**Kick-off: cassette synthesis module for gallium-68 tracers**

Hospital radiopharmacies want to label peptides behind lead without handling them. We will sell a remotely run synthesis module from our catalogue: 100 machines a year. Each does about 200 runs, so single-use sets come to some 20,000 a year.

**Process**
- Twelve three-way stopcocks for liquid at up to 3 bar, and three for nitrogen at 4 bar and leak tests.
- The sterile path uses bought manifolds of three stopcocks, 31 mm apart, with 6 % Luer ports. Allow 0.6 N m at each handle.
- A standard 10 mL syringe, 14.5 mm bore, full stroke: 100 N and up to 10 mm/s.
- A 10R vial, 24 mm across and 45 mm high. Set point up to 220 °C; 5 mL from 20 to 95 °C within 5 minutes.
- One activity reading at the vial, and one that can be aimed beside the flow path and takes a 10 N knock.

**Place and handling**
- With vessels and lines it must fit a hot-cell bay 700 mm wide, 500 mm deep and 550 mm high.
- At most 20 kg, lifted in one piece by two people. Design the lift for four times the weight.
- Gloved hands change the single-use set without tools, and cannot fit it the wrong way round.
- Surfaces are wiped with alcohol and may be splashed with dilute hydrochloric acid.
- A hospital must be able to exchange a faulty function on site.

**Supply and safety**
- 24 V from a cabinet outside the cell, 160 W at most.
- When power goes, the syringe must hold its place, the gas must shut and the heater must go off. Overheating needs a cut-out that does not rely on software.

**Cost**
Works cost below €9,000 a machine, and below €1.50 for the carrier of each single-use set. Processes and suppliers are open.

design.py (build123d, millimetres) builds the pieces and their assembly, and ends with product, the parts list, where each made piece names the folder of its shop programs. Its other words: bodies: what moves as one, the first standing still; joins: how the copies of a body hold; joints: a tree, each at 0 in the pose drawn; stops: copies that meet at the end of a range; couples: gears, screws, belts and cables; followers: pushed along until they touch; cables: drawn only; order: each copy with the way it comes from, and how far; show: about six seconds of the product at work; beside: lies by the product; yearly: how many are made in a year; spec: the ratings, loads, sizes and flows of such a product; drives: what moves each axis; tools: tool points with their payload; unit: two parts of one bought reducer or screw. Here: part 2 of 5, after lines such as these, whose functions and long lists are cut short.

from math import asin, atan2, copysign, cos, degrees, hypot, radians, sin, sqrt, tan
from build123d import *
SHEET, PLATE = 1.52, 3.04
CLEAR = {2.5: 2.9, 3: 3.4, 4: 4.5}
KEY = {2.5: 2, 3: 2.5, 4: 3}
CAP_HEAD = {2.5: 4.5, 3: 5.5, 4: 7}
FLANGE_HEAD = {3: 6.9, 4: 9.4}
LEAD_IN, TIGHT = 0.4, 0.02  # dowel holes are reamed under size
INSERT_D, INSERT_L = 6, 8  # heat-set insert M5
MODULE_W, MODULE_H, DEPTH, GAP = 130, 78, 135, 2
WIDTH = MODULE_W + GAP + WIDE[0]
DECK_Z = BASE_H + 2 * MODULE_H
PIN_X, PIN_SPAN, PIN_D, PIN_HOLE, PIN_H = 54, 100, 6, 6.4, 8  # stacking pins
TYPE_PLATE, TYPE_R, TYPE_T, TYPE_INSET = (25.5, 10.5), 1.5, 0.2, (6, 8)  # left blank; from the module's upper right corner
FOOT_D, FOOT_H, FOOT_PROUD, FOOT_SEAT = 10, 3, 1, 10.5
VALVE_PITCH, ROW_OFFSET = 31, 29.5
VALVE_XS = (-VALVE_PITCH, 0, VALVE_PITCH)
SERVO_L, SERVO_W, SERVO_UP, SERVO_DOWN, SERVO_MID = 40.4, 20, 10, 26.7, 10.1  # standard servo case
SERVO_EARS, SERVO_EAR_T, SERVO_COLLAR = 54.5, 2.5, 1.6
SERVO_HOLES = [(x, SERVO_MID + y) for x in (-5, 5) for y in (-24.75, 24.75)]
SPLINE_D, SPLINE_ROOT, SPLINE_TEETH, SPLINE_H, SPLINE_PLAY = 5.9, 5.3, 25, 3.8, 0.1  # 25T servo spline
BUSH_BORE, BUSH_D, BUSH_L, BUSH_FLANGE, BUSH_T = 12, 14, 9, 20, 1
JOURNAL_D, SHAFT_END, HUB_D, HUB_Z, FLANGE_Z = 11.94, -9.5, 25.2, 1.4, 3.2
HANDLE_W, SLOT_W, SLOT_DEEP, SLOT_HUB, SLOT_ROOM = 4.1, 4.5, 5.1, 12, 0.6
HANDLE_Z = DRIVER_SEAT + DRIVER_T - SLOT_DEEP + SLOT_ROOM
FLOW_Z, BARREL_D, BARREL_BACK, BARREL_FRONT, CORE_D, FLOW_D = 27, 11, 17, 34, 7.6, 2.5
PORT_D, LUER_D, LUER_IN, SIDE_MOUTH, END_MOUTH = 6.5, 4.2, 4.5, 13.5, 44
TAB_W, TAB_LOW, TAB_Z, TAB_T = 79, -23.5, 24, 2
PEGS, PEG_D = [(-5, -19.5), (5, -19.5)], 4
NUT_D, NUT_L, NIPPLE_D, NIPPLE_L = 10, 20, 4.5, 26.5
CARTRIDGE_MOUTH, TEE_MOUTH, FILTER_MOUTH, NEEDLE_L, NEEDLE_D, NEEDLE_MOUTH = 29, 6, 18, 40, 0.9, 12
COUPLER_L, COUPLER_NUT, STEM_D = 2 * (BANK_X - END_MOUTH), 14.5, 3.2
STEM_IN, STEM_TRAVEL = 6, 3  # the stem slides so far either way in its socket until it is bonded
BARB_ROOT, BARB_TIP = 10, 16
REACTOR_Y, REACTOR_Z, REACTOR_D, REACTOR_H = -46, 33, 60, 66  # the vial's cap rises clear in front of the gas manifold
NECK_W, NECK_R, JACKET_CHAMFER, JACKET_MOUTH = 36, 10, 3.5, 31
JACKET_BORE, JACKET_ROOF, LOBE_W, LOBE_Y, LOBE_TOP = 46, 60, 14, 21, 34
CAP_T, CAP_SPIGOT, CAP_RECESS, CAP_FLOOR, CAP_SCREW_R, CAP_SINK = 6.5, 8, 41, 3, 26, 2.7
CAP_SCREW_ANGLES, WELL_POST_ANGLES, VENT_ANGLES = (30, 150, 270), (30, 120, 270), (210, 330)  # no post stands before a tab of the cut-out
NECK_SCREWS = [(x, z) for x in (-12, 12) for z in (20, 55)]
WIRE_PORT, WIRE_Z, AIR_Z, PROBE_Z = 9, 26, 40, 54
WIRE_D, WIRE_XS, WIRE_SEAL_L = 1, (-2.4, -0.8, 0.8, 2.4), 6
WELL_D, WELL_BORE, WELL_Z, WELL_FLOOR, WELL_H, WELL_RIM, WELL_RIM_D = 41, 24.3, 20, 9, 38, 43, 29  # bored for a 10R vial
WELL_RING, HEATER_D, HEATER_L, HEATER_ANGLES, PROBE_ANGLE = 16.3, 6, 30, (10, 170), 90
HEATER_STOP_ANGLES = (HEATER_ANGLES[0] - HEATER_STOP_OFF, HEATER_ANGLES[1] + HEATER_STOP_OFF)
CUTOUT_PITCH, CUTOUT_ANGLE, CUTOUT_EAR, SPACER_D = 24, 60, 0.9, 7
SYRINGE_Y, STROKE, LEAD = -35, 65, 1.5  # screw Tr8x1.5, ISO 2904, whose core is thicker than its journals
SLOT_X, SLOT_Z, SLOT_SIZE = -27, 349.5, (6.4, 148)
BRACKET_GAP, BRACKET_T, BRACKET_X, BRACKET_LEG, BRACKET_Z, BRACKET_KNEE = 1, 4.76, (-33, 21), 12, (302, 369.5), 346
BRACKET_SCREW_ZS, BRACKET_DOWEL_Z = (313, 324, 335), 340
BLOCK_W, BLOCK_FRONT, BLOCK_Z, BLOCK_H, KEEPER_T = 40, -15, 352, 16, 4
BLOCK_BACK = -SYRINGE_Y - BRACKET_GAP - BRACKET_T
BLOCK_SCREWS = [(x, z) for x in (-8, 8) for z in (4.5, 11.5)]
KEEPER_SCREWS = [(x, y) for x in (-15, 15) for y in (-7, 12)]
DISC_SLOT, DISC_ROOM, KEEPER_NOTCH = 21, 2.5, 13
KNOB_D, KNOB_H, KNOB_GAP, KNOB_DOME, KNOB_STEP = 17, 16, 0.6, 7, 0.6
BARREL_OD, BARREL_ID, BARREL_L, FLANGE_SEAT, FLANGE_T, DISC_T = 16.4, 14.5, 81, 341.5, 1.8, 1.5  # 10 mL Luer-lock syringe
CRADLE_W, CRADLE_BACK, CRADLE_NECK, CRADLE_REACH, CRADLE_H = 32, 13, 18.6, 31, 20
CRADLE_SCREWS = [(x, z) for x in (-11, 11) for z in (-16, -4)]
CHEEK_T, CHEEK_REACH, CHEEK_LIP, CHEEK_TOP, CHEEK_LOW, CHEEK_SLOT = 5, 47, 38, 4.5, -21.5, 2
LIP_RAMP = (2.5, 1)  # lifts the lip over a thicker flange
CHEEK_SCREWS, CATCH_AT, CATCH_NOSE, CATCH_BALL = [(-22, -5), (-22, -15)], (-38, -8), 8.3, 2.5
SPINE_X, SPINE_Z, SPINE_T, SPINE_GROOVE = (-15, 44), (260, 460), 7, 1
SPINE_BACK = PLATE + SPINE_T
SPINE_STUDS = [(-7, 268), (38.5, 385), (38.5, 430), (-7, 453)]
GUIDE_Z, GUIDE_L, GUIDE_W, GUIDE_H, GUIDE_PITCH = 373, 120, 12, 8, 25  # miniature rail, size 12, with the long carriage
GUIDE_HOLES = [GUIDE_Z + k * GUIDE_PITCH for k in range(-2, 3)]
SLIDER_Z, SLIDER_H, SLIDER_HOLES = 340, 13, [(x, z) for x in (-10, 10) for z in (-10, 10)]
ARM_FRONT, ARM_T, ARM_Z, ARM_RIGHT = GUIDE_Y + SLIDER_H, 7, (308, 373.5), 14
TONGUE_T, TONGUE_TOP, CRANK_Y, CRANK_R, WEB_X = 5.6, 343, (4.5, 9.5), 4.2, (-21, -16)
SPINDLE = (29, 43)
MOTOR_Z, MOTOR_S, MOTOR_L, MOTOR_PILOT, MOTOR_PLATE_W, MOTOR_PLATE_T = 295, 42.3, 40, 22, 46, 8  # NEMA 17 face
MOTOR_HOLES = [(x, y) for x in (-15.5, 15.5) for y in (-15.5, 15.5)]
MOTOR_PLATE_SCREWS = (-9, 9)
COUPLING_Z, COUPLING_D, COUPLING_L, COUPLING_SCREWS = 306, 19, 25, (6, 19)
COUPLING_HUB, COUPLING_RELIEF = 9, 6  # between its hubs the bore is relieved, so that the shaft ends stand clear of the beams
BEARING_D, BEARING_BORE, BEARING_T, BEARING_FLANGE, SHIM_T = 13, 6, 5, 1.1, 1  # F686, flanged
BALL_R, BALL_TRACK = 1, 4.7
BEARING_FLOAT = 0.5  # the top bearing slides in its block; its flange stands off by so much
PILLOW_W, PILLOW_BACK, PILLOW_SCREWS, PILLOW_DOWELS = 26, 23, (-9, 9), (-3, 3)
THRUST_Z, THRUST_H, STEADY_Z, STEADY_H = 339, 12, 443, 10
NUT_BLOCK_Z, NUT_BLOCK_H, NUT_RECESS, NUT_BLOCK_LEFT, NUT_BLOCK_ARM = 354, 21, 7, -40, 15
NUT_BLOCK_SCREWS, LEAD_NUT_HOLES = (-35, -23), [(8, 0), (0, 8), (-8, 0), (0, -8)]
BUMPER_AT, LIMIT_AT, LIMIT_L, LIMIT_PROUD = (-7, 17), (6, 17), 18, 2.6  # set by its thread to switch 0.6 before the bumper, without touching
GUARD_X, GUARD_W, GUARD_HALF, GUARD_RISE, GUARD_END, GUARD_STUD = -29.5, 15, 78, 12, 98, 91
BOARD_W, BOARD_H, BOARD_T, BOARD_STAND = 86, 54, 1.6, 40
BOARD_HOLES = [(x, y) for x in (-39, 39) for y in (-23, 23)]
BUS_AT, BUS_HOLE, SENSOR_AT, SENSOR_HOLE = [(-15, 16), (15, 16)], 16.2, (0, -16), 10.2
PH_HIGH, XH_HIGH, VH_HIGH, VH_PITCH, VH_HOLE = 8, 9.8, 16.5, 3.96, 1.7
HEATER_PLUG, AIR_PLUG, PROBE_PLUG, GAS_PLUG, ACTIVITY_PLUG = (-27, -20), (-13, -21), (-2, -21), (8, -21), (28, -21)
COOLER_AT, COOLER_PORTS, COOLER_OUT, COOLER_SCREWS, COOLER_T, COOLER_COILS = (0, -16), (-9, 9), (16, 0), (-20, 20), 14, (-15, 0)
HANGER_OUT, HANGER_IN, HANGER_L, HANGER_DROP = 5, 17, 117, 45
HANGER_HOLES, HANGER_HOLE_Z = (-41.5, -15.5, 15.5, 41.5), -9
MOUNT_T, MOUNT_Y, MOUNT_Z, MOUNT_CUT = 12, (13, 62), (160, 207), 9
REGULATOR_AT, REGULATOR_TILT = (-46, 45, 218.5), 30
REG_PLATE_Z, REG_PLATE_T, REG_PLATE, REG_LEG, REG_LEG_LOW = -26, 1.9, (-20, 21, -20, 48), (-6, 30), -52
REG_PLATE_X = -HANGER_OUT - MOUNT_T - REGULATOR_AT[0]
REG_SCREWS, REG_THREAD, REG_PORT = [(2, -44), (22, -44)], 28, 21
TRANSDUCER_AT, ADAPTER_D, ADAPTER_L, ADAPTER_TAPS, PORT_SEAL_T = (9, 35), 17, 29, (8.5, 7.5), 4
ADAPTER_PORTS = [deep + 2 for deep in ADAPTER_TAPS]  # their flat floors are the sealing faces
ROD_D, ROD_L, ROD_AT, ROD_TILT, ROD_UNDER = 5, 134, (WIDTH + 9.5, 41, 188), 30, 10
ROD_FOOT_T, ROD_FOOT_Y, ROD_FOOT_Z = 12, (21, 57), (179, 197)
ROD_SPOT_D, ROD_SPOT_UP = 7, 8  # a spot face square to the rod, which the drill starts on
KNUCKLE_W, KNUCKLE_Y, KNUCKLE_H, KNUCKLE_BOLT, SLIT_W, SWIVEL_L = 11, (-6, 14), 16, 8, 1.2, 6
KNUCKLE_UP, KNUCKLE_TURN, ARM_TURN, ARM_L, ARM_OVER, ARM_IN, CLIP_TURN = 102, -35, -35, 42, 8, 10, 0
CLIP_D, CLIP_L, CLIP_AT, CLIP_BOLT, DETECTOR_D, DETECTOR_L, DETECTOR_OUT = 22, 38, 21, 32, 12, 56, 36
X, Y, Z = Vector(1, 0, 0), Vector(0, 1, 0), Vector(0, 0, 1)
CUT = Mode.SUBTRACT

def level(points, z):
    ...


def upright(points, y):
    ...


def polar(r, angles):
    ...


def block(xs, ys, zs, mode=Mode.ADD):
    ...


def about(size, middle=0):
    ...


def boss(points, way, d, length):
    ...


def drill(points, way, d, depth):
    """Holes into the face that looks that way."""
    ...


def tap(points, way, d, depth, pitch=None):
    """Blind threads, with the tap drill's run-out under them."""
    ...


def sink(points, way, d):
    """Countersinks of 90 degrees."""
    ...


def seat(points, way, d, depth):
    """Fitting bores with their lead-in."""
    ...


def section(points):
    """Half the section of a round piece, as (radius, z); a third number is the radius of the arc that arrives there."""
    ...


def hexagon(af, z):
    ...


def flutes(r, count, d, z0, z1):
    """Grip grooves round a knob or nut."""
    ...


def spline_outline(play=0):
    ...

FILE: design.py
# ---- Reactor
def make_reactor_jacket():
    back = -REACTOR_Y
    with BuildPart() as part:
        with BuildSketch(Plane.XY.offset(CAP_T)) as outline:
            Circle(REACTOR_D / 2)
            Rectangle(NECK_W, back, align=(Align.CENTER, Align.MIN))
            fillet(outline.vertices().filter_by_position(Axis.Y, 1, back - 1), NECK_R)  # the cutter's radius
        extrude(amount=REACTOR_H - CAP_T)
        chamfer(part.edges().group_by(Axis.Z)[-1].filter_by_position(Axis.Y, -back, back - 0.1), JACKET_CHAMFER)
        drill([(0, 0, CAP_T)], -Z, JACKET_BORE, JACKET_ROOF - CAP_T)
        seat([(0, 0, REACTOR_H)], Z, JACKET_MOUTH, REACTOR_H - JACKET_ROOF)
        with BuildSketch(Plane.XY.offset(CAP_T)):  # the wires rise here
            with Locations((0, LOBE_Y / 2)):
                SlotCenterToCenter(LOBE_Y, LOBE_W, rotation=90)
        extrude(amount=LOBE_TOP - CAP_T, mode=CUT)
        tap(level(polar(CAP_SCREW_R, CAP_SCREW_ANGLES), CAP_T), -Z, 2.5, 7.5)
        tap(upright(NECK_SCREWS, back), Y, 4, 10.5)
        seat([(0, back, WIRE_Z)], Y, WIRE_PORT, back - LOBE_Y)
        drill([(0, back, AIR_Z)], Y, 4, back - LOBE_Y)
        drill([(0, back, AIR_Z)], Y, INSERT_D, INSERT_L + 1)  # M5 air port
        tap([(0, back, PROBE_Z)], Y, 10, 10, pitch=1)  # M10 x 1 for the activity detector
    return part.part


REACTOR_CAP = [(0, 0), (REACTOR_D / 2 - 1, 0), (REACTOR_D / 2, 1), (REACTOR_D / 2, CAP_T - LEAD_IN), (REACTOR_D / 2 - LEAD_IN, CAP_T), (JACKET_BORE / 2 - 0.1, CAP_T),
               (JACKET_BORE / 2 - 0.1, CAP_SPIGOT - LEAD_IN), (JACKET_BORE / 2 - 0.1 - LEAD_IN, CAP_SPIGOT), (0, CAP_SPIGOT)]


def make_reactor_cap():
    screws, posts = level(polar(CAP_SCREW_R, CAP_SCREW_ANGLES), 0), level(polar(WELL_RING, WELL_POST_ANGLES), 0)
    with BuildPart() as part:
        revolve(section(REACTOR_CAP), Axis.Z)
        drill([(0, 0, CAP_SPIGOT)], Z, CAP_RECESS, CAP_SPIGOT - CAP_FLOOR)
        drill(screws, -Z, CLEAR[2.5], CAP_T)
        drill(screws, -Z, 5, CAP_SINK)
        drill(posts + level(polar(WELL_RING, VENT_ANGLES), 0), -Z, CLEAR[3], CAP_FLOOR)  # the two open holes drain spills
        drill([(0, 0, 0)], -Z, CLEAR[3], CAP_FLOOR)  # a pin reaches the cut-out's reset button
        sink(posts, -Z, 6.8)
    return part.part


HEATER_WELL = [(0, 0), (WELL_D / 2, 0), (WELL_D / 2, WELL_H), (WELL_RIM_D / 2, WELL_H), (WELL_RIM_D / 2, WELL_RIM - LEAD_IN), (WELL_RIM_D / 2 - LEAD_IN, WELL_RIM), (0, WELL_RIM)]


def make_heater_well():
    with BuildPart() as part:
        revolve(section(HEATER_WELL), Axis.Z)
        seat([(0, 0, WELL_RIM)], Z, WELL_BORE, WELL_RIM - WELL_FLOOR)
        drill(level(polar(WELL_RING, HEATER_ANGLES), 0), -Z, HEATER_D, HEATER_L + 1)
        tap(level(polar(WELL_RING, WELL_POST_ANGLES), 0), -Z, 3, 6.5)
        tap(level(polar(CUTOUT_PITCH / 2, (CUTOUT_ANGLE, CUTOUT_ANGLE + 180)), 0), -Z, 3, 5.5)
        tap(level(polar(WELL_RING, (PROBE_ANGLE, *HEATER_STOP_ANGLES)), 0), -Z, 4, 11.5)
    return part.part


WELL_SPACER = [(0, 0), (SPACER_D / 2, 0), (SPACER_D / 2, WELL_Z - CAP_FLOOR), (0, WELL_Z - CAP_FLOOR)]


def make_well_spacer():
    with BuildPart() as part:
        revolve(section(WELL_SPACER), Axis.Z)
        drill([(0, 0, 0)], -Z, 3.2, WELL_Z - CAP_FLOOR)
    return part.part


# ---- Syringe drive
SPINE_SCREWS = [(SPINDLE[0] + x, z) for xs, z in ((MOTOR_PLATE_SCREWS, MOTOR_Z + MOTOR_PLATE_T / 2), (PILLOW_SCREWS, THRUST_Z + THRUST_H / 2), (PILLOW_SCREWS, STEADY_Z + STEADY_H / 2)) for x in xs]
SPINE_DOWELS = [(SPINDLE[0] + x, z) for z in (THRUST_Z + THRUST_H / 2, STEADY_Z + STEADY_H / 2) for x in PILLOW_DOWELS]
SPINE_SINK, PILLOW_FRONT = 4.2, SPINE_BACK - SPINDLE[1]


def make_spine():
    lower = lambda points: [(x, z - SPINE_Z[0]) for x, z in points]
    with BuildPart() as part:
        block(SPINE_X, (0, SPINE_T), (0, SPINE_Z[1] - SPINE_Z[0]))
        fillet(part.edges().filter_by(Axis.Y), 3)
        with BuildSketch(Plane.XZ.offset(-SPINE_T)):  # the rail's seat and shoulders
            with Locations((0, GUIDE_Z - SPINE_Z[0])):
                RectangleRounded(GUIDE_W + 0.1, GUIDE_L + 8, 3.3)
        extrude(amount=SPINE_GROOVE, mode=CUT)
        drill(upright(lower([(0, z) for z in GUIDE_HOLES]), SPINE_T), Y, 3, SPINE_T)  # M3
        drill(upright(lower(SPINE_STUDS + SPINE_SCREWS), 0), -Y, CLEAR[4], SPINE_T)
        sink(upright(lower(SPINE_STUDS), 0), -Y, 8)
        drill(upright(lower(SPINE_SCREWS), 0), -Y, 7.5, SPINE_SINK)
        seat(upright(lower(SPINE_DOWELS), SPINE_T), Y, 3 - TIGHT, SPINE_T)
    return part.part


def make_carriage_arm():
    low, top, back = ARM_Z[0] - SLIDER_Z, ARM_Z[1] - SLIDER_Z, ARM_FRONT + ARM_T
    with BuildPart() as part:
        block((WEB_X[0], ARM_RIGHT), (ARM_FRONT, back), (low, top))
        block(WEB_X, (CRANK_Y[0], back), (low, top))
        block((SLOT_X - TONGUE_T / 2, WEB_X[1]), CRANK_Y, (low, TONGUE_TOP - SLIDER_Z))  # cranked round the guard strip
        with BuildSketch(Plane.XZ.offset(-CRANK_Y[0])):  # the cutter's radius
            with Locations((WEB_X[0] - CRANK_R, TONGUE_TOP - SLIDER_Z + CRANK_R)):
                Rectangle(CRANK_R, CRANK_R, align=(Align.MIN, Align.MAX))
                Circle(CRANK_R, mode=CUT)
        extrude(amount=CRANK_Y[0] - CRANK_Y[1])
        block(about(TONGUE_T, SLOT_X), (-BRACKET_GAP, CRANK_Y[1]), (low, TONGUE_TOP - SLIDER_Z))
        drill(upright(SLIDER_HOLES, back), Y, CLEAR[3], ARM_T)
        drill([(SPINDLE[0] + x, back, NUT_BLOCK_Z + NUT_BLOCK_H / 2 - SLIDER_Z) for x in NUT_BLOCK_SCREWS], Y, 4, ARM_T)  # M4
        drill([(SLOT_X, -BRACKET_GAP, z - SLIDER_Z) for z in BRACKET_SCREW_ZS], -Y, 3, BRACKET_GAP + CRANK_Y[1])  # M3
        seat([(SLOT_X, -BRACKET_GAP, BRACKET_DOWEL_Z - SLIDER_Z)], -Y, 3 - TIGHT, 6)
    return part.part


def make_nut_block():
    front = ARM_FRONT + ARM_T - SPINDLE[1]
    with BuildPart() as part:
        with BuildSketch() as outline:
            Polygon((NUT_BLOCK_LEFT, front), (14, front), (14, PILLOW_BACK), (-14, PILLOW_BACK), (-14, front + NUT_BLOCK_ARM), (NUT_BLOCK_LEFT, front + NUT_BLOCK_ARM), align=None)
            fillet(outline.vertices().filter_by_position(Axis.X, -15, 15).filter_by_position(Axis.Y, 0, PILLOW_BACK), 4)
        extrude(amount=NUT_BLOCK_H)
        drill([(0, 0, NUT_BLOCK_H)], Z, 22.5, NUT_RECESS)
        seat([(0, 0, NUT_BLOCK_H - NUT_RECESS)], Z, 10.4, NUT_BLOCK_H - NUT_RECESS)
        drill(level(LEAD_NUT_HOLES, NUT_BLOCK_H), Z, 3, NUT_BLOCK_H)  # M3
        drill([(x, front, NUT_BLOCK_H / 2) for x in NUT_BLOCK_SCREWS], -Y, CLEAR[4], NUT_BLOCK_ARM)
    return part.part


def make_motor_plate():
    with BuildPart() as part:
        block(about(MOTOR_PLATE_W), (PILLOW_FRONT, MOTOR_PLATE_W / 2), (0, MOTOR_PLATE_T))
        fillet(part.edges().filter_by(Axis.Z).group_by(Axis.Y)[-1], 4)
        seat([(0, 0, 0)], -Z, MOTOR_PILOT + 0.1, MOTOR_PLATE_T)
        drill(level(MOTOR_HOLES, 0), -Z, CLEAR[3], MOTOR_PLATE_T)
        tap([(x, PILLOW_FRONT, MOTOR_PLATE_T / 2) for x in MOTOR_PLATE_SCREWS], -Y, 4, 9)
    return part.part


def pillow(high, bore):
    with BuildPart() as part:
        block(about(PILLOW_W), (PILLOW_FRONT, PILLOW_BACK), (0, high))
        fillet(part.edges().filter_by(Axis.Z).group_by(Axis.Y)[-1], 3)
        for z, way in ((0, -Z), (high, Z)):
            seat([(0, 0, z)], way, bore, high)
        drill([(*LIMIT_AT, 0)], -Z, 5, high)  # M5 x 0.5 for the limit switch
        tap([(x, PILLOW_FRONT, high / 2) for x in PILLOW_SCREWS], -Y, 4, 9)
        seat([(x, PILLOW_FRONT, high / 2) for x in PILLOW_DOWELS], -Y, 3 + TIGHT, 6)
    return part.part


def make_thrust_block():
    return pillow(THRUST_H, BEARING_D - TIGHT / 2)


def make_steady_block():
    return pillow(STEADY_H, BEARING_D + 0.03)


def make_slot_guard():
    with BuildPart() as part:
        with BuildSketch(Plane.YZ):
            with BuildLine():
                foot, top = SHEET / 2, GUARD_RISE + SHEET / 2
                FilletPolyline((foot, -GUARD_END), (foot, -GUARD_HALF), (top, -GUARD_HALF), (top, GUARD_HALF), (foot, GUARD_HALF), (foot, GUARD_END), radius=1.5 * SHEET)
            trace(line_width=SHEET)
        extrude(amount=GUARD_W / 2, both=True)
        drill([(0, 0, -GUARD_STUD), (0, 0, GUARD_STUD)], -Y, 4.8, SHEET)
    return part.part


def make_plunger_bracket():
    (x0, x1), (low, top) = BRACKET_X, [z - BLOCK_Z for z in BRACKET_Z]
    knee = (x0 + BRACKET_LEG, BRACKET_KNEE - BLOCK_Z)
    with BuildPart() as part:
        with BuildSketch() as outline:
            Polygon((x0, low), (knee[0], low), knee, (x1, knee[1]), (x1, top), (x0, top), align=None)
            corners = outline.vertices().sort_by_distance((*knee, 0))
            fillet(corners[0], 4)
            fillet(corners[1:], 1)
        extrude(amount=BRACKET_T)
        drill([(SLOT_X, z - BLOCK_Z, 0) for z in BRACKET_SCREW_ZS] + level(BLOCK_SCREWS, 0), -Z, CLEAR[3], BRACKET_T)
        sink(level(BLOCK_SCREWS, 0), -Z, 6.8)
        drill([(SLOT_X, BRACKET_DOWEL_Z - BLOCK_Z, 0)], -Z, 3 + TIGHT, BRACKET_T)
    return part.part


def open_slot(width, z):
    """A slot round the syringe's axis that opens to the front."""
    with BuildSketch(Plane.XY.offset(z)) as slot:
        Circle(width / 2)
        Rectangle(width, BLOCK_W, align=(Align.CENTER, Align.MAX))
    return slot.sketch


def make_plunger_block():
    with BuildPart() as part:
        block(about(BLOCK_W), (BLOCK_FRONT, BLOCK_BACK), (0, BLOCK_H))
        fillet(part.edges().filter_by(Axis.Z).group_by(Axis.Y)[0], 1)
        extrude(open_slot(DISC_SLOT, 0), amount=DISC_ROOM, mode=CUT)
        drill([(0, 0, BLOCK_H)], Z, 8, BLOCK_H)  # M8
        tap(level(KEEPER_SCREWS, 0), -Z, 3, 7.5)
        tap(upright(BLOCK_SCREWS, BLOCK_BACK), Y, 3, 10)
    return part.part


def make_plunger_keeper():
    with BuildPart() as part:
        block(about(BLOCK_W), (BLOCK_FRONT, BLOCK_BACK), (-KEEPER_T, 0))
        fillet(part.edges().filter_by(Axis.Z).group_by(Axis.Y)[0], 1)
        extrude(open_slot(KEEPER_NOTCH, 0), amount=-KEEPER_T, mode=CUT)
        drill(level(KEEPER_SCREWS, 0), Z, CLEAR[3], KEEPER_T)
        sink(level(KEEPER_SCREWS, -KEEPER_T), -Z, 6.8)
    return part.part


KNOB_STEM = BLOCK_H + KNOB_GAP - DISC_T
KNOB_SEAM = KNOB_STEM + KNOB_H - KNOB_DOME - KNOB_STEP
PLUNGER_KNOB = [(0, 0), (3, 0), (4, 1), (4, KNOB_STEM - 2.65), (3.1, KNOB_STEM - 2.65), (3.1, KNOB_STEM), (KNOB_D / 2, KNOB_STEM), (KNOB_D / 2, KNOB_SEAM),
                (KNOB_D / 2 - KNOB_STEP, KNOB_SEAM), (KNOB_D / 2 - KNOB_STEP, KNOB_SEAM + KNOB_STEP), (KNOB_D / 2 - KNOB_STEP - KNOB_DOME, KNOB_STEM + KNOB_H, KNOB_DOME), (0, KNOB_STEM + KNOB_H)]


def make_plunger_knob():
    with BuildPart() as part:
        revolve(section(PLUNGER_KNOB), Axis.Z)  # M8 stem with its relief
    return part.part


def make_barrel_cradle():
    with BuildPart() as part:
        block(about(CRADLE_W), (-CRADLE_BACK, 0), (-CRADLE_H, 0))
        block(about(CRADLE_NECK), (-CRADLE_REACH, 0), (-CRADLE_H, 0))
        drill([(0, SYRINGE_Y, 0)], Z, BARREL_OD + 0.1, CRADLE_H)
        drill([(CRADLE_NECK / 2, y, z) for y, z in CHEEK_SCREWS], X, 3, CRADLE_NECK)  # M3
        tap(upright(CRADLE_SCREWS, 0), Y, 3, 8.5)
    return part.part


def make_barrel_cheek():
    with BuildPart() as part:
        block(about(CHEEK_T), (-CHEEK_REACH, -CRADLE_BACK), (CHEEK_LOW, 0))
        block(about(CHEEK_T), (-CHEEK_LIP, -CRADLE_BACK), (0, CHEEK_TOP))
        with BuildSketch(Plane.YZ):  # holds the barrel's flange both ways
            with Locations((SYRINGE_Y, CHEEK_SLOT / 2)):
                SlotOverall(23, CHEEK_SLOT)
            with Locations((-CHEEK_LIP, CHEEK_SLOT)):
                Polygon((0, 0), (LIP_RAMP[0], 0), (0, LIP_RAMP[1]), align=None)
        extrude(amount=CHEEK_T, both=True, mode=CUT)
        drill([(CHEEK_T / 2, y, z) for y, z in CHEEK_SCREWS], X, CLEAR[3], CHEEK_T)
        drill([(CHEEK_T / 2, *CATCH_AT)], X, 4, CHEEK_T)  # M4
    return part.part


# ---- Side hangers, regulator mount and detector stand
def make_side_hanger():
    with BuildPart() as part:
        with BuildSketch(Plane.XZ):
            with BuildLine():
                x = SHEET / 2 - HANGER_OUT
                FilletPolyline((HANGER_IN, SHEET / 2), (x, SHEET / 2), (x, -HANGER_DROP), radius=1.5 * SHEET)
            trace(line_width=SHEET)
        extrude(amount=HANGER_L / 2, both=True)
        drill([(MODULE_W / 2 - PIN_X, y, SHEET) for y in about(PIN_SPAN)], Z, CLEAR[4], SHEET)
        drill([(-HANGER_OUT, y, HANGER_HOLE_Z) for y in HANGER_HOLES], -X, CLEAR[4], SHEET)
    return part.part


REGULATOR = Pos(REGULATOR_AT) * Rot(-REGULATOR_TILT, 0, 0)
HANGER_SCREWS = [(DEPTH / 2 + y, DECK_Z + HANGER_HOLE_Z) for y in HANGER_HOLES[:2]]


def make_regulator_mount():
    holes = HANGER_SCREWS + [tuple((REGULATOR * Pos(0, y, z)).position)[1:] for y, z in REG_SCREWS]
    with BuildPart() as part:
        block((-MOUNT_T, 0), (0, MOUNT_Y[1] - MOUNT_Y[0]), (0, MOUNT_Z[1] - MOUNT_Z[0]))
        chamfer(part.edges().filter_by(Axis.X), MOUNT_CUT)
        drill([(0, y - MOUNT_Y[0], z - MOUNT_Z[0]) for y, z in holes], X, 4, MOUNT_T)  # M4
    return part.part


def make_regulator_bracket():
    t, (x0, x1, y0, y1) = REG_PLATE_T, REG_PLATE
    with BuildPart() as part:
        with BuildSketch(Plane.XZ.offset(-REG_LEG[0])):
            with BuildLine():
                FilletPolyline((0, -t / 2), (REG_PLATE_X - t / 2, -t / 2), (REG_PLATE_X - t / 2, REG_LEG_LOW - REG_PLATE_Z), radius=1.5 * t)
            trace(line_width=t)
        extrude(amount=REG_LEG[0] - REG_LEG[1])
        with BuildSketch():
            with Locations(((x0 + x1) / 2, (y0 + y1) / 2)):
                RectangleRounded(x1 - x0, y1 - y0, 10)
        extrude(amount=-t)
        drill([(0, 0, 0)], Z, REG_THREAD + 0.5, t)
        drill([(*TRANSDUCER_AT, 0)], Z, 10.5, t)
        drill([(REG_PLATE_X, y, z - REG_PLATE_Z) for y, z in REG_SCREWS], X, CLEAR[4], t)
    return part.part

SENSOR_ADAPTER = [(0, -ADAPTER_L), (ADAPTER_D / 2 - 1, -ADAPTER_L), (ADAPTER_D / 2, 1 - ADAPTER_L), (ADAPTER_D / 2, 0), (0, 0)]


def make_sensor_adapter():
    with BuildPart() as part:
        revolve(section(SENSOR_ADAPTER), Axis.Z)
        tap([(0, 0, 0)], Z, 10, ADAPTER_TAPS[0], pitch=1)  # M10 x 1 for the pressure sensor
        tap([(0, 0, -ADAPTER_L)], -Z, 6, ADAPTER_TAPS[1])  # M6 for the tube nut
        drill([(0, 0, 0)], Z, 2, ADAPTER_L)
    return part.part


ROD_WAY = Vector(0, sin(radians(ROD_TILT)), cos(radians(ROD_TILT)))
ROD_FOOT_X = WIDTH + HANGER_OUT - ROD_AT[0]


def make_rod_foot():
    with BuildPart() as part:
        block((ROD_FOOT_X, ROD_FOOT_X + ROD_FOOT_T), [y - ROD_AT[1] for y in ROD_FOOT_Y], [z - ROD_AT[2] for z in ROD_FOOT_Z])
        fillet(part.edges().filter_by(Axis.X), 3)
        drill([ROD_WAY * 20], ROD_WAY, ROD_SPOT_D, 20 - ROD_SPOT_UP)
        drill([ROD_WAY * 20], ROD_WAY, ROD_D + 0.1, 40)
        drill([(ROD_FOOT_X + ROD_FOOT_T, y - ROD_AT[1], z - ROD_AT[2]) for y, z in HANGER_SCREWS], X, 4, ROD_FOOT_T)  # M4
        drill([(ROD_FOOT_X + ROD_FOOT_T, 0, 0)], X, 4, ROD_FOOT_X + ROD_FOOT_T)  # M4
    return part.part


def rod_profile(length):
    return [(0, 0), (ROD_D / 2 - 0.6, 0), (ROD_D / 2, 0.6), (ROD_D / 2, length - 0.6), (ROD_D / 2 - 0.6, length), (0, length)]


def make_stand_rod():
    with BuildPart() as part:
        revolve(section(rod_profile(ROD_L)), Axis.Z)
    return part.part


def make_stand_arm():
    with BuildPart() as part:
        revolve(section(rod_profile(ARM_L)), Axis.Z)  # M5 on its lower end
    return part.part


def make_knuckle():
    with BuildPart() as part:
        block(about(KNUCKLE_W), KNUCKLE_Y, about(KNUCKLE_H))
        fillet(part.edges().filter_by(Axis.Z), 1.5)
        seat([(0, 0, KNUCKLE_H / 2)], Z, ROD_D, KNUCKLE_H)
        block(about(SLIT_W), (0, KNUCKLE_Y[1]), about(KNUCKLE_H), CUT)
        drill([(KNUCKLE_W / 2, KNUCKLE_BOLT, 0)], X, CLEAR[4], KNUCKLE_W)
    return part.part


DETECTOR_CLIP = [(0, -CLIP_L), (CLIP_D / 2 - 1, -CLIP_L), (CLIP_D / 2, 1 - CLIP_L), (CLIP_D / 2, -1), (CLIP_D / 2 - 1, 0), (0, 0)]


def make_detector_clip():
    with BuildPart() as part:
        revolve(section(DETECTOR_CLIP), Axis.Z)
        tap([(0, 0, 0)], Z, 5, ARM_IN)
        drill([(0, CLIP_D / 2, -CLIP_AT)], Y, DETECTOR_D, CLIP_D)
        block(about(SLIT_W), about(CLIP_D), (-CLIP_L, -CLIP_AT), CUT)
        drill([(CLIP_D / 2, 0, -CLIP_BOLT)], X, 3, CLIP_D)  # M3 beyond the slit
        drill([(CLIP_D / 2, 0, -CLIP_BOLT)], X, CLEAR[3], CLIP_D / 2)
        drill([(CLIP_D / 2, 0, -CLIP_BOLT)], X, 6, 4)
    return part.part


# ---- Boards
def board(heater=False):
    with BuildPart() as part:
        with BuildSketch():
            Rectangle(BOARD_W, BOARD_H)
            with Locations(*BOARD_HOLES):
                Circle(1.6, mode=CUT)
            for points, pins in ((BUS_AT, 5), ([HEATER_PLUG], 2))[: 1 + heater]:  # the power connectors' pins
                with Locations(*points):
                    with GridLocations(VH_PITCH, 0, pins, 1):
                        Circle(VH_HOLE / 2, mode=CUT)
            if heater:
                with Locations(AIR_HOLE):
                    Circle(AIR_HOLE_D / 2, mode=CUT)
        extrude(amount=BOARD_T)
    return part.part


def make_valve_board():
    return board()


def make_syringe_board():
    return board()


AIR_HOLE, AIR_HOLE_D = (COOLER_AT[0] + COOLER_OUT[0], COOLER_AT[1] + COOLER_OUT[1]), 6


def make_heater_board():
    return board(heater=True)


# ---- Standard parts
def shank(d, length):
    tip = 0.12 * d
    return [(0, -length), (d / 2 - tip, -length), (d / 2, tip - length)]


def screw(profile, key, top, deep):
    with BuildPart() as part:
        revolve(section(profile), Axis.Z)
        extrude(hexagon(key, top), amount=-deep, mode=CUT)
    return part.part


def cap_screw(d, length):  # ISO 4762
    r = CAP_HEAD[d] / 2
    return screw(shank(d, length) + [(d / 2, 0), (r, 0), (r, 0.9 * d), (0.9 * r, d), (0, d)], KEY[d], d, 0.55 * d)


def button_screw(d, length):  # ISO 7380
    r, k = 0.95 * d, 0.55 * d
    return screw(shank(d, length) + [(d / 2, 0), (r, 0), (r, 0.15 * k), (0.45 * r, k, d), (0, k)], KEY[d] - 0.5, k, 0.6 * k)


def flange_screw(d, length):  # ISO 7380-2
    r, k, c = FLANGE_HEAD[d] / 2, 0.55 * d, 0.2 * d
    return screw(shank(d, length) + [(d / 2, 0), (r, 0), (r, c), (0.87 * d, c), (0.45 * d, k, d), (0, k)], KEY[d] - 0.5, k, 0.6 * k)


def sunk_screw(d, length):  # ISO 10642
    return screw(shank(d, length) + [(d / 2, -0.62 * d), (1.12 * d, 0), (0, 0)], KEY[d] - 0.5, 0, 0.44 * d)


def set_screw(d, length):  # ISO 4026
    return screw(shank(d, length) + [(d / 2, 0), (0, 0)], d / 2, 0, 0.5 * d)


def pan_screw(length):  # ISO 7045, M3
    with BuildPart() as part:
        revolve(section(shank(3, length) + [(1.5, 0), (2.8, 0), (2.8, 1.1), (1.6, 2.4, 2), (0, 2.4)]), Axis.Z)
        block(about(3), about(0.7), (1, 2.4), CUT)
        block(about(0.7), about(3), (1, 2.4), CUT)
    return part.part


def nut(d, af, high):
    with BuildPart() as part:
        extrude(hexagon(af, 0), amount=high)
        revolve(section([(d / 2, 0), (0.49 * af, 0), (0.59 * af, 0.07 * af), (0.59 * af, high - 0.07 * af), (0.49 * af, high), (d / 2, high)]), Axis.Z, mode=Mode.INTERSECT)
    return part.part


def round_part(profile):
    with BuildPart() as part:
        revolve(section(profile), Axis.Z)
    return part.part


def ring(bore, d, z0, z1):
    return round_part([(bore / 2, z0), (d / 2, z0), (d / 2, z1), (bore / 2, z1)])


def dowel(d, length):  # ISO 2338
    return round_part([(0, 0), (0.4 * d, 0), (d / 2, d / 10), (d / 2, length - d / 10), (0.4 * d, length), (0, length)])


def weld_stud(d, length):  # ISO 13918 PT
    r, neck = d / 2, d / 2 - 0.2
    return round_part([(0, 0), (r + 0.75, 0), (r + 0.75, 0.75), (r + 0.5, 1), (neck, 1), (neck, 2), (r, 2), (r, length - 0.4), (r - 0.4, length), (0, length)])


def rubber_foot(d):
    return round_part([(0, -FOOT_H), (0.42 * d, -FOOT_H), (d / 2, 0), (0, 0)])


def make_type_plate():
    with BuildPart() as part:
        with BuildSketch():
            RectangleRounded(*TYPE_PLATE, TYPE_R)
        extrude(amount=TYPE_T)
    return part.part


def make_cam_screw():
    return screw(shank(5, 9.5) + [(2.5, -2.4), (1.9, -2.4), (1.9, 0), (3, 0), (3, 12), (5, 12), (5, 16.5), (0, 16.5)], 3, 16.5, 2.4)


def ball_plunger(d, length, ball):
    with BuildPart() as part:
        revolve(section(shank(d, length) + [(d / 2, -0.3), (d / 2 - 0.3, 0), (ball / 2 + 0.05, 0), (ball / 2 + 0.05, -1.5 * ball), (0, -1.5 * ball)]), Axis.Z)
        block(about(d), about(0.7), (-length, 0.8 - length), CUT)
    return part.part


def plunger_ball(ball, out):
    with BuildPart() as part:
        with Locations((0, 0, out - ball / 2)):
            Sphere(ball / 2)
    return part.part


def make_standoff():
    with BuildPart() as part:
        extrude(hexagon(5.5, 0), amount=BOARD_STAND)
        drill([(0, 0, 0)], -Z, 3, 8)
        drill([(0, 0, BOARD_STAND)], Z, 3, 8)
    return part.part


# ---- Bought units of the drives
def make_servo_case():
    with BuildPart() as part:
        block(about(SERVO_W), about(SERVO_L, SERVO_MID), (-SERVO_DOWN, SERVO_UP))
        fillet(part.edges().filter_by(Axis.Z), 1)
        block(about(SERVO_W), about(SERVO_EARS, SERVO_MID), (0, SERVO_EAR_T))
        drill(level(SERVO_HOLES, 0), -Z, 4.4, SERVO_EAR_T)
        boss([(0, 0, SERVO_UP)], Z, 13, SERVO_COLLAR)
        drill([(0, 0, SERVO_UP + SERVO_COLLAR)], Z, SPLINE_D + 0.2, 2)
    return part.part


def make_servo_output():
    top = SERVO_UP + SERVO_COLLAR + SPLINE_H
    with BuildPart() as part:
        with BuildSketch(Plane.XY.offset(top)):
            Polygon(*spline_outline(), align=None)
        extrude(amount=-SPLINE_H)
        boss([(0, 0, top - SPLINE_H)], -Z, SPLINE_D + 0.1, 2)
        drill([(0, 0, top)], Z, 3, 4.8)
    return part.part


def make_bush():
    low, r = BUSH_T - BUSH_L, BUSH_D / 2 + 0.03  # sold over size, for an H7 seat
    return round_part([(BUSH_BORE / 2, low), (r - 0.5, low), (r, low + 0.8), (r, 0), (BUSH_FLANGE / 2, 0), (BUSH_FLANGE / 2, BUSH_T), (BUSH_BORE / 2, BUSH_T)])


def make_lip_seal():  # the lip is drawn 0.4 into the shaft's hub
    r, tip = BUSH_FLANGE / 2, HUB_Z + 0.4
    return round_part([(r - 0.25, 0), (r + 2, 0), (r + 2, 0.5), (r + 1.4, 0.6), (r + 1.9, tip), (r + 1.1, tip), (r + 0.5, 0.9), (r - 0.25, 0.9)])


def guide_section(play):
    w, waist, h = GUIDE_W / 2 + play, GUIDE_W / 2 - 1 + play, GUIDE_H + play
    side = [(w, 0), (w, 3.6), (waist, 4.6), (waist, 5.4), (w, 6.4), (w, h)]
    with BuildSketch() as outline:
        Polygon(*side, *[(-x, y) for x, y in side[::-1]], align=None)
    return outline.sketch


def make_guide_rail():
    holes = [(0, GUIDE_H, z - GUIDE_Z) for z in GUIDE_HOLES]
    with BuildPart() as part:
        extrude(guide_section(0), amount=GUIDE_L / 2, both=True)
        drill(holes, Y, 3.5, GUIDE_H)
        drill(holes, Y, 6, 4.5)
    return part.part


def make_guide_slider():
    with BuildPart() as part:
        block(about(27), (3, SLIDER_H), about(32.4))
        block(about(26), (3, SLIDER_H - 0.5), about(45.4))
        extrude(guide_section(0.1), amount=23, both=True, mode=CUT)
        drill(upright(SLIDER_HOLES, SLIDER_H), Y, 3, 3.5)
    return part.part


def make_motor():
    with BuildPart() as part:
        block(about(MOTOR_S), about(MOTOR_S), (-MOTOR_L, 0))
        chamfer(part.edges().filter_by(Axis.Z), 4.5)
        boss([(0, 0, 0)], Z, MOTOR_PILOT, 2)
        drill([(0, 0, 2)], Z, 5.1, 12)
        drill(level(MOTOR_HOLES, 0), Z, 3, 4.5)
        block((-MOTOR_S / 2 - 4, -MOTOR_S / 2), about(14), (1 - MOTOR_L, 7 - MOTOR_L))  # socket
    return part.part


def make_motor_encoder():
    with BuildPart() as part:
        boss([(0, 0, -MOTOR_L)], -Z, 30, 12)
        block((-19, -12), about(10), (-MOTOR_L - 10, -MOTOR_L - 3))  # socket
    return part.part


def make_motor_shaft():
    with BuildPart() as part:
        boss([(0, 0, -10)], Z, 5, 34)
        block(about(5), (2, 3), (9, 24), CUT)
    return part.part


def make_coupling():
    with BuildPart() as part:
        boss([(0, 0, 0)], Z, COUPLING_D, COUPLING_L)
        for z, side in ((10, 1), (12.5, -1), (15, 1)):  # the cuts that let it flex
            block(about(COUPLING_D), (-4 * side, COUPLING_D * side), about(0.6, z), CUT)
        seat([(0, 0, 0)], -Z, 5, COUPLING_L)
        drill([(0, 0, COUPLING_HUB)], -Z, COUPLING_RELIEF, COUPLING_L - 2 * COUPLING_HUB)
        drill([(0, COUPLING_D / 2, z) for z in COUPLING_SCREWS], Y, 3, COUPLING_D / 2)
    return part.part


SCREW_LOW, SCREW_TOP = COUPLING_Z + 14 - THRUST_Z, STEADY_Z - THRUST_Z


def make_lead_screw():  # bought with its ends machined
    r, low, top = BEARING_BORE / 2, THRUST_H + BEARING_FLANGE, SCREW_TOP - BEARING_FLANGE - BEARING_FLOAT
    with BuildPart() as part:
        revolve(section([(0, SCREW_LOW), (2.1, SCREW_LOW), (2.5, SCREW_LOW + 0.4), (2.5, -7), (r, -6.5), (r, low), (4, low), (4, top), (r, top),
                         (r, top + 7), (r - 0.5, top + 7.5), (0, top + 7.5)]), Axis.Z)
        block(about(5), (2, 3), (SCREW_LOW, -9), CUT)
    return part.part


def make_lead_nut():
    with BuildPart() as part:
        revolve(section([(4, -10), (5.1, -10), (5.1, 0), (11, 0), (11, 3.5), (5.1, 3.5), (5.1, 5), (4, 5)]), Axis.Z)
        drill(level(LEAD_NUT_HOLES, 0), -Z, 3.5, 3.5)
    return part.part


def raceway(land, ball):
    middle = BEARING_FLANGE - BEARING_T / 2
    half = sqrt(ball**2 - (BALL_TRACK - land) ** 2)
    return [(land, middle + half), (land, middle - half, ball)]


def make_inner_ring():
    bore, low, top = (BEARING_BORE - 0.006) / 2, BEARING_FLANGE - BEARING_T, BEARING_FLANGE
    return round_part([(bore, low), (bore, top), (4.1, top), *raceway(4.1, BALL_R + 0.02), (4.1, low)])


def make_outer_ring():
    r, low, top = BEARING_D / 2, BEARING_FLANGE - BEARING_T, BEARING_FLANGE
    return round_part([(4.15, low + 0.3), (5.5, low + 0.3), (5.5, low), (r, low), (r, 0), (r + 1, 0), (r + 1, top), (5.5, top), (5.5, top - 0.3), (4.15, top - 0.3), *raceway(4.15, BALL_R)])


def make_limit_switch():
    return round_part([(0, -LIMIT_L), (2.5, -LIMIT_L), (2.5, -0.3), (2.2, 0), (0, 0)])


# ---- Bought units of the reactor and the rear covers
def make_heater():
    return round_part([(0, 0), (HEATER_D / 2 - 0.02, 0), (HEATER_D / 2 - 0.02, HEATER_L - 0.3), (HEATER_D / 2 - 0.3, HEATER_L), (0, HEATER_L)])


def make_cutout():
    with BuildPart() as part:
        with BuildSketch():
            SlotCenterToCenter(CUTOUT_PITCH, 8)
            Circle(9.5)
        extrude(amount=CUTOUT_EAR)
        boss([(0, 0, 0)], Z, 15, 13)
        boss([(0, 0, 13)], Z, 3, 2)  # reset button
        for side in (-1, 1):  # flat tabs
            block(about(4.8), (2 * side, 11 * side), (13, 13.8))
        drill([(x, 0, 0) for x in about(CUTOUT_PITCH)], -Z, CLEAR[3], CUTOUT_EAR)
    return part.part


def make_temperature_probe():
    with BuildPart() as part:
        revolve(section(shank(4, 10) + [(2, 0), (0, 0)]), Axis.Z)
        extrude(hexagon(6, 0), amount=4)
    return part.part


def make_reactor_detector():
    with BuildPart() as part:
        revolve(section(shank(10, 8.5) + [(5, 0), (6, 0), (6, 20), (2.5, 20), (2.5, 27), (0, 27)]), Axis.Z)
        extrude(hexagon(11, 16), amount=4, mode=Mode.ADD)
    return part.part


def make_wire_seal():  # drawn free; the port squeezes it by 9 %
    with BuildPart() as part:
        boss([(0, 0, 0)], -Z, WIRE_PORT + 0.9, WIRE_SEAL_L)
        chamfer(part.edges().group_by(Axis.Z)[0], 0.8)
        drill([(x, 0, 0) for x in WIRE_XS], Z, WIRE_D + 0.05, WIRE_SEAL_L)
    return part.part


def make_valve_block():
    with BuildPart() as part:
        block(about(48), about(14), (0, COOLER_T))
        boss([(x, 0, COOLER_T) for x in COOLER_COILS], Z, 13, 14)  # coils: cooling air, test gas
        drill([(x, 0, 0) for x in COOLER_PORTS], -Z, 5, 5)
        drill([(x, 0, 0) for x in COOLER_SCREWS], -Z, 3, 6)
        drill([(*COOLER_OUT, COOLER_T)], Z, 5, 5)
    return part.part


def make_air_fitting():
    with BuildPart() as part:
        revolve(section(shank(5, 4) + [(2.5, 0), (4.9, 0), (4.9, 14.5), (3, 14.5), (3, 15.6), (4, 15.6), (4, 16.7), (0, 16.7)]), Axis.Z)
        extrude(hexagon(10, 0), amount=4)
        drill([(0, 0, 16.7)], Z, 4.2, 15)
        drill([(0, 0, 16.7)], Z, 2.5, 21)
    return part.part


def panel_socket(thread, mate):
    r, core = thread / 2, mate / 2
    with BuildPart() as part:
        revolve(section([(0, -12), (r - 2, -12), (r - 2, -9), (r, -9), (r, 0), (r + 2, 0), (r + 2, 3.6), (r + 1.6, 4), (core, 4), (core, -5), (0, -5)]), Axis.Z)
    return part.part


def cable_plug(mate, d, length):
    with BuildPart() as part:
        revolve(section(shank(mate, 8.5) + [(mate / 2, 0), (d / 2, 0), (d / 2, 6), (0.45 * d, 6), (0.45 * d, 0.75 * length), (0.3 * d, length), (0, length)]), Axis.Z)
        flutes(d / 2, 10, d / 12, 0, 6)
    return part.part


def board_plug(pins, pitch, deep, high, ends=4.5):
    """A keyed wire-to-board header with its plug in it."""
    wide = (pins - 1) * pitch + ends
    with BuildPart() as part:
        block(about(wide), about(deep), (0, 0.7 * high))
        block(about(wide - 1.4), about(deep - 1.6), (0, high))
        block(about(pitch), (deep / 2 - 1, deep / 2), (0, 0.9 * high))
    return part.part


def ph_plug(pins):
    return board_plug(pins, 2, 4.5, PH_HIGH, 3.9)


def xh_plug(pins):
    return board_plug(pins, 2.5, 5.7, XH_HIGH)


def vh_plug(pins):
    return board_plug(pins, VH_PITCH, 8.5, VH_HIGH)


# ---- Regulator, pressure sensor, detector
GAUGE_Y, GAUGE_Z, MARKER_SPREAD = -24, 3, 14


def make_regulator_body():
    with BuildPart() as part:
        block(about(36), about(36), (-18, 2))
        chamfer(part.edges().filter_by(Axis.Z), 3)
        block(about(2 * REG_PORT), about(24), about(22))
        for side in (-1, 1):  # grooves behind the port flanges
            for edge in (-1, 1):
                block((18 * side, 19.8 * side), (9 * edge, 12 * edge), about(22), CUT)
        boss([(0, 0, 0)], Z, 31, 26)
        fillet(part.edges().group_by(Axis.Z)[-1], 2)
        with BuildSketch(Plane.XZ):  # the square gauge case
            with Locations((0, GAUGE_Z)):
                RectangleRounded(31, 31, 2)
        extrude(amount=-GAUGE_Y)
        drill([(0, GAUGE_Y, GAUGE_Z)], -Y, 26, 3)
        drill([(REG_PORT, 0, 0)], X, 4, 2 * REG_PORT)
        for side in (-1, 1):
            drill([(side * REG_PORT, 0, 0)], X * side, 9.73, 8)  # G1/8
    return part.part


def make_regulator_bonnet():
    with BuildPart() as part:
        block(about(38), about(38), (REG_PLATE_Z, -18))
        chamfer(part.edges().filter_by(Axis.Z), 3)
        boss([(0, 0, REG_PLATE_Z)], -Z, REG_THREAD, 13)
        boss([(0, 0, REG_PLATE_Z)], -Z, 24, 18)
        for side in (-1, 1):  # room for the screws' heads
            block((11 * side, 19 * side), (-19, -11), (REG_PLATE_Z, -22), CUT)
    return part.part


def make_regulator_screw():
    return screw([(0, 0), (2.6, 0), (2.6, 1), (1.3, 2.4, 2), (0, 2.4)], 2, 2.4, 1.2)


def make_regulator_nut():
    top = REG_PLATE_Z - REG_PLATE_T
    with BuildPart() as part:
        revolve(section([(REG_THREAD / 2, top - 10), (17.5, top - 10), (19, top - 3), (19, top), (REG_THREAD / 2, top)]), Axis.Z)
        flutes(19.5, 10, 5, top - 10, top - 3)
    return part.part


def make_regulator_knob():
    top = REG_PLATE_Z - 18
    with BuildPart() as part:
        revolve(section([(0, top - 21), (11.5, top - 21), (13, top - 19.5), (13.8, top), (0, top)]), Axis.Z)
        flutes(14.3, 10, 3, top - 21, top - 2)
    return part.part


def make_gauge_dial():
    with BuildPart() as part:
        boss([(0, 0, 0)], Z, 26, 0.6)
        with BuildSketch(Plane.XY.offset(0.6)):  # 0 to 1 MPa
            with PolarLocations(10.8, 21, -25, 230, endpoint=True):
                Rectangle(2.4, 0.4)
        extrude(amount=-0.3, mode=CUT)
    return part.part


def make_gauge_pointer():
    with BuildPart() as part:
        with BuildSketch(Plane.XY.offset(1.2)):
            Polygon((-5, -1.8), (-2, -0.7), (10.5, -0.2), (10.5, 0.2), (-2, 0.7), (-5, 1.8), align=None, rotation=205)
        extrude(amount=0.4)
        boss([(0, 0, 0.6)], Z, 4.4, 1.4)
    return part.part


def make_gauge_marker():
    with BuildPart() as part:
        with BuildSketch(Plane.XY.offset(0.6)):
            Polygon((0, 10), (1.1, 12.8), (-1.1, 12.8), align=None)
        extrude(amount=1.2)
    return part.part


def make_gauge_window():
    return round_part([(0, 2.3), (13, 2.3), (13, 3), (0, 3)])


def make_gas_fitting():
    with BuildPart() as part:
        revolve(section([(1.5, -6), (4.865, -6), (4.865, 0), (6.5, 0), (6.5, 8), (3, 8), (3, 4), (1.5, 4)]), Axis.Z)
        extrude(hexagon(15, 4), amount=4)
        drill([(0, 0, 8)], Z, 6, 4)
    return part.part


def make_gas_collar():
    return round_part([(2, 4), (3, 4), (3, 11.5), (5, 11.5), (5, 13.5), (2, 13.5)])


def make_pressure_sensor():
    with BuildPart() as part:
        revolve(section(shank(10, 9) + [(5, 0), (10, 0), (10, 36), (6, 36), (6, 42), (0, 42)]), Axis.Z)
        extrude(hexagon(19, 0), amount=7)
        drill([(0, 0, -9)], -Z, 2, 10)
    return part.part


def make_pressure_plug():
    with BuildPart() as part:
        boss([(0, 0, 36)], Z, 18, 22)
        fillet(part.edges().group_by(Axis.Z)[-1], 3)
        boss([(0, 0, 50)], X, 15, 21)
        with BuildSketch(Plane.YZ.offset(21)):
            with Locations((0, 50)):
                RegularPolygon(7.5, 6)
        extrude(amount=5)
        drill([(0, 0, 36)], -Z, 12, 6)
    return part.part


def make_tube_nut():
    with BuildPart() as part:
        revolve(section([(1.6, -ADAPTER_PORTS[1]), (2.4, -ADAPTER_PORTS[1]), (2.4, -6), (3, -6), (3, 1), (4.8, 1), (4.8, 12), (3.8, 13), (1.6, 13)]), Axis.Z)
        flutes(5, 12, 1, 1, 13)
    return part.part


def make_stand_detector():
    r, low = DETECTOR_D / 2, DETECTOR_OUT - DETECTOR_L
    return round_part([(0, low + 6), (3, low + 6), (3, low), (r - 1, low), (r, low + 1), (r, DETECTOR_OUT - 0.6), (r - 0.6, DETECTOR_OUT), (0, DETECTOR_OUT)])


def make_detector_plug():
    low = DETECTOR_OUT - DETECTOR_L
    with BuildPart() as part:
        revolve(section([(0, low - 26), (2.2, low - 26), (3, low - 20), (4, low - 20), (4, low - 8), (4.6, low - 8), (4.6, low), (3, low), (3, low + 5), (0, low + 5)]), Axis.Z)
        flutes(4.7, 16, 0.9, low - 8, low - 2)
    return part.part


# ---- Disposables
def make_manifold():
    barrels = [(x, 0, BARREL_FRONT) for x in VALVE_XS]
    ports = [((x, SIDE_MOUTH + LUER_IN, FLOW_Z), Y) for x in VALVE_XS] + [((side * (END_MOUTH + LUER_IN), 0, FLOW_Z), X * side) for side in (-1, 1)]
    with BuildPart() as part:
        with BuildSketch(Plane.XY.offset(TAB_Z)):
            with Locations((0, TAB_LOW / 2)):
                RectangleRounded(TAB_W, -TAB_LOW, 4)
        extrude(amount=TAB_T)
        boss([ports[-1][0]], -X, PORT_D, 2 * (END_MOUTH + LUER_IN))
        boss([at for at, _ in ports[:3]], -Y, PORT_D, SIDE_MOUTH)
        boss(barrels, -Z, BARREL_D, BARREL_FRONT - BARREL_BACK)
        block(about(2 * VALVE_PITCH), about(1.2, 8), about(4, FLOW_Z))  # a rib ties the side ports together
        for x in about(VALVE_PITCH):  # windows in the tab
            block(about(6, x), (-7, -4.5), (TAB_Z, TAB_Z + TAB_T), CUT)
        drill(barrels, Z, CORE_D + 0.06, BARREL_FRONT)
        drill([ports[-1][0]], X, FLOW_D, 2 * (END_MOUTH + LUER_IN))
        drill([at for at, _ in ports[:3]], Y, FLOW_D, SIDE_MOUTH + LUER_IN)
        for at, way in ports:
            drill([at], way, LUER_D, 7)
        drill(level(PEGS, TAB_Z), -Z, PEG_D, TAB_T)
    return part.part


def make_stopcock():
    with BuildPart() as part:
        with BuildSketch(Plane.XY.offset(HANDLE_Z)):
            SlotOverall(27, HANDLE_W)
            Rectangle(HANDLE_W, 10, align=(Align.CENTER, Align.MIN))
        extrude(amount=4.5)
        boss([(0, 0, HANDLE_Z)], Z, BARREL_D, BARREL_BACK - HANDLE_Z - 0.1)
        boss([(0, 0, HANDLE_Z)], Z, CORE_D, BARREL_FRONT - HANDLE_Z + 0.2)
        drill([(CORE_D, 0, FLOW_Z)], X, FLOW_D, 2 * CORE_D)  # three-way bore
        drill([(0, CORE_D, FLOW_Z)], Y, FLOW_D - 0.1, CORE_D)
        drill([(0, 0, BARREL_FRONT + 0.2)], Z, 5, 4)
    return part.part


def make_stopcock_cap():
    z = BARREL_FRONT + 0.2
    return round_part([(0, z - 3), (2.5, z - 3), (2.5, z), (4.4, z), (4.4, z + 1), (3, z + 1), (3, z + 0.5), (0, z + 0.5)])


LUER_R = LUER_D / 2 + 0.015  # the taper wedges
LUER_MOUTH = [(0.8, -1.5), (LUER_R, -1.5), (LUER_R, LUER_IN), (PORT_D / 2, LUER_IN), (PORT_D / 2, 0)]  # male Luer lock


def luer_port(tip):
    """The outline's end for a female Luer."""
    return [(PORT_D / 2, tip), (LUER_D / 2, tip), (LUER_D / 2, tip - 7), (0.8, tip - 7)]


def make_luer_nut():
    r = NUT_D / 2
    with BuildPart() as part:
        revolve(section([(PORT_D / 2, 0), (r, 0), (r, NUT_L - 1.5), (r - 1, NUT_L), (NIPPLE_D / 2, NUT_L), (NIPPLE_D / 2, LUER_IN), (PORT_D / 2, LUER_IN)]), Axis.Z)
        flutes(r + 0.3, 6, 2.4, 8, NUT_L)
    return part.part


def make_luer_nipple():
    return round_part(LUER_MOUTH[:3] + [(NIPPLE_D / 2, LUER_IN), (NIPPLE_D / 2, NIPPLE_L - 1.5), (1.5, NIPPLE_L), (0.8, NIPPLE_L)])


def make_gas_luer():  # the barb takes bores of 2 to 2.5: the 3 mm tube and the 4 mm
    with BuildPart() as part:
        revolve(section(LUER_MOUTH + [(5.5, 0), (5.5, BARB_ROOT), (1.2, BARB_ROOT), (1.2, BARB_TIP - 3), (1.45, BARB_TIP - 3), (1, BARB_TIP), (0.8, BARB_TIP)]), Axis.Z)
        flutes(6, 6, 2, 0, BARB_ROOT)
    return part.part


def make_luer_cap():
    return round_part([(0, -1.5), *LUER_MOUTH[1:], (NUT_D / 2, 0), (NUT_D / 2, 11), (4, 14), (0, 14)])


COUPLER_HALF = LUER_MOUTH + [(NUT_D / 2, 0), (NUT_D / 2, COUPLER_NUT - 1.5)]
STEM_END = COUPLER_NUT - STEM_IN


def make_coupler_socket():
    r, floor = STEM_D / 2 + 0.03, STEM_END - STEM_TRAVEL
    return round_part(COUPLER_HALF + [(r + 0.5, COUPLER_NUT), (r, COUPLER_NUT), (r, floor), (0.8, floor)])


def make_luer_coupler():
    return round_part([(0.8, STEM_END), (STEM_D / 2, STEM_END), (STEM_D / 2, COUPLER_L - COUPLER_NUT)] + [(r, COUPLER_L - z) for r, z in COUPLER_HALF[::-1]])


BRANCH = Pos(0, 0, COUPLER_L - 18.5) * Rot(0, 0, 130) * Rot(0, 90, 0)


def make_branch_coupler():
    with BuildPart() as part:
        add(make_luer_coupler())
        boss([(0, 0, COUPLER_L - 13)], -Z, 7, 10)
        tip = (BRANCH * Pos(0, 0, TEE_MOUTH + LUER_IN)).position
        boss([tip], -BRANCH.z_axis.direction, PORT_D, TEE_MOUTH + LUER_IN)
        drill([tip], BRANCH.z_axis.direction, LUER_D, 7)
        drill([tip], BRANCH.z_axis.direction, 1.5, TEE_MOUTH + LUER_IN)
        drill([(0, 0, COUPLER_L)], Z, 1.6, COUPLER_L)
    return part.part


def make_luer_tee():
    tip = TEE_MOUTH + LUER_IN
    with BuildPart() as part:
        boss([X * tip], -X, PORT_D + 0.02, 2 * tip)
        boss([-Y * tip], Y, PORT_D, tip)
        for way in (X, -X, -Y):
            drill([way * tip], way, LUER_D, 7)
        drill([X * tip], X, 1.6, 2 * tip)
        drill([-Y * tip], -Y, 1.5, tip)
    return part.part


def make_cartridge():
    return round_part(LUER_MOUTH + [(4.2, 0), (4.2, CARTRIDGE_MOUTH - 2), (PORT_D / 2, CARTRIDGE_MOUTH - 1)] + luer_port(CARTRIDGE_MOUTH + LUER_IN) + [(0.8, 20), (3, 20), (3, 12), (0.8, 12)])


def make_sorbent():
    return ring(0.6, 6, 12, 20)


def make_vented_spike():
    with BuildPart() as part:
        revolve(section(LUER_MOUTH + [(NUT_D / 2, 0), (NUT_D / 2, 17), (3.2, 18), (3.2, 36), (10, 36), (10, 37.5), (3, 37.5), (2.8, 60), (1.8, 61), (0.8, 61)]), Axis.Z)
        boss([(0, -2, 30)], -Y, 5, 5)
        boss([(0, -6, 30)], -Y, 9, 3)  # air vent
    return part.part


def make_mini_spike():
    with BuildPart() as part:
        for z, side in ((18, 14), (32, 15), (39, 19)):
            with BuildSketch(Plane.XY.offset(z)):
                RectangleRounded(side, side, 1.5)
        loft()
        with BuildSketch(Plane.XY.offset(39)):
            RectangleRounded(23, 23, 3)
        extrude(amount=1.5)
        revolve(section(LUER_MOUTH + [(NUT_D / 2, 0), (NUT_D / 2, 13), (4, 14), (4, 19), (2.6, 19), (2.6, 41), (1.6, 61), (0.8, 61)]), Axis.Z)
        boss([(-5, 0, 33)], -X, 7, 10)
        boss([(-15, 0, 33)], -X, 11, 3)  # air vent
        block((-13, -6), about(1.2), (22, 31))  # the web under it
        drill([(0, 0, 61)], Z, 1.6, 61)
    return part.part


def make_vent_filter():
    return round_part(LUER_MOUTH + [(4.4, 0), (4.4, 6), (14, 6.5), (14, 11), (12, 11), (12, 10.5), (PORT_D / 2, 13)] + luer_port(20))


def make_sterile_filter():
    with BuildPart() as part:
        revolve(section(LUER_MOUTH + [(4, 0), (4, 8), (15, 10), (15, 14), (PORT_D / 2, 16)] + luer_port(FILTER_MOUTH + LUER_IN)), Axis.Z)
        for turn in range(0, 360, 45):  # ribs under the membrane
            with BuildSketch(Plane.XZ.rotated((0, 0, turn))):
                Polygon((3.5, 7), (14, 9.5), (14, 10.5), (3.5, 10.5), align=None)
            extrude(amount=0.4, both=True)
    return part.part


def make_filter_rim():
    return round_part([(15, 10), (16.5, 10), (17, 12), (16.5, 14), (15, 14)])


def make_needle_hub():
    return round_part([(NEEDLE_D / 2, 0), (1.4, 0), (LUER_R, 3), (LUER_R, 8), (PORT_D / 2, 10)] + luer_port(NEEDLE_MOUTH + LUER_IN)[:3] + [(NEEDLE_D / 2, 9.5)])


def make_needle():
    return round_part([(0.2, -NEEDLE_L), (NEEDLE_D / 2, 2 - NEEDLE_L), (NEEDLE_D / 2, 4), (0.2, 4)])


def lip(size):
    """The height of a vial's mouth, which the septum lies on."""
    return size[1] - 1
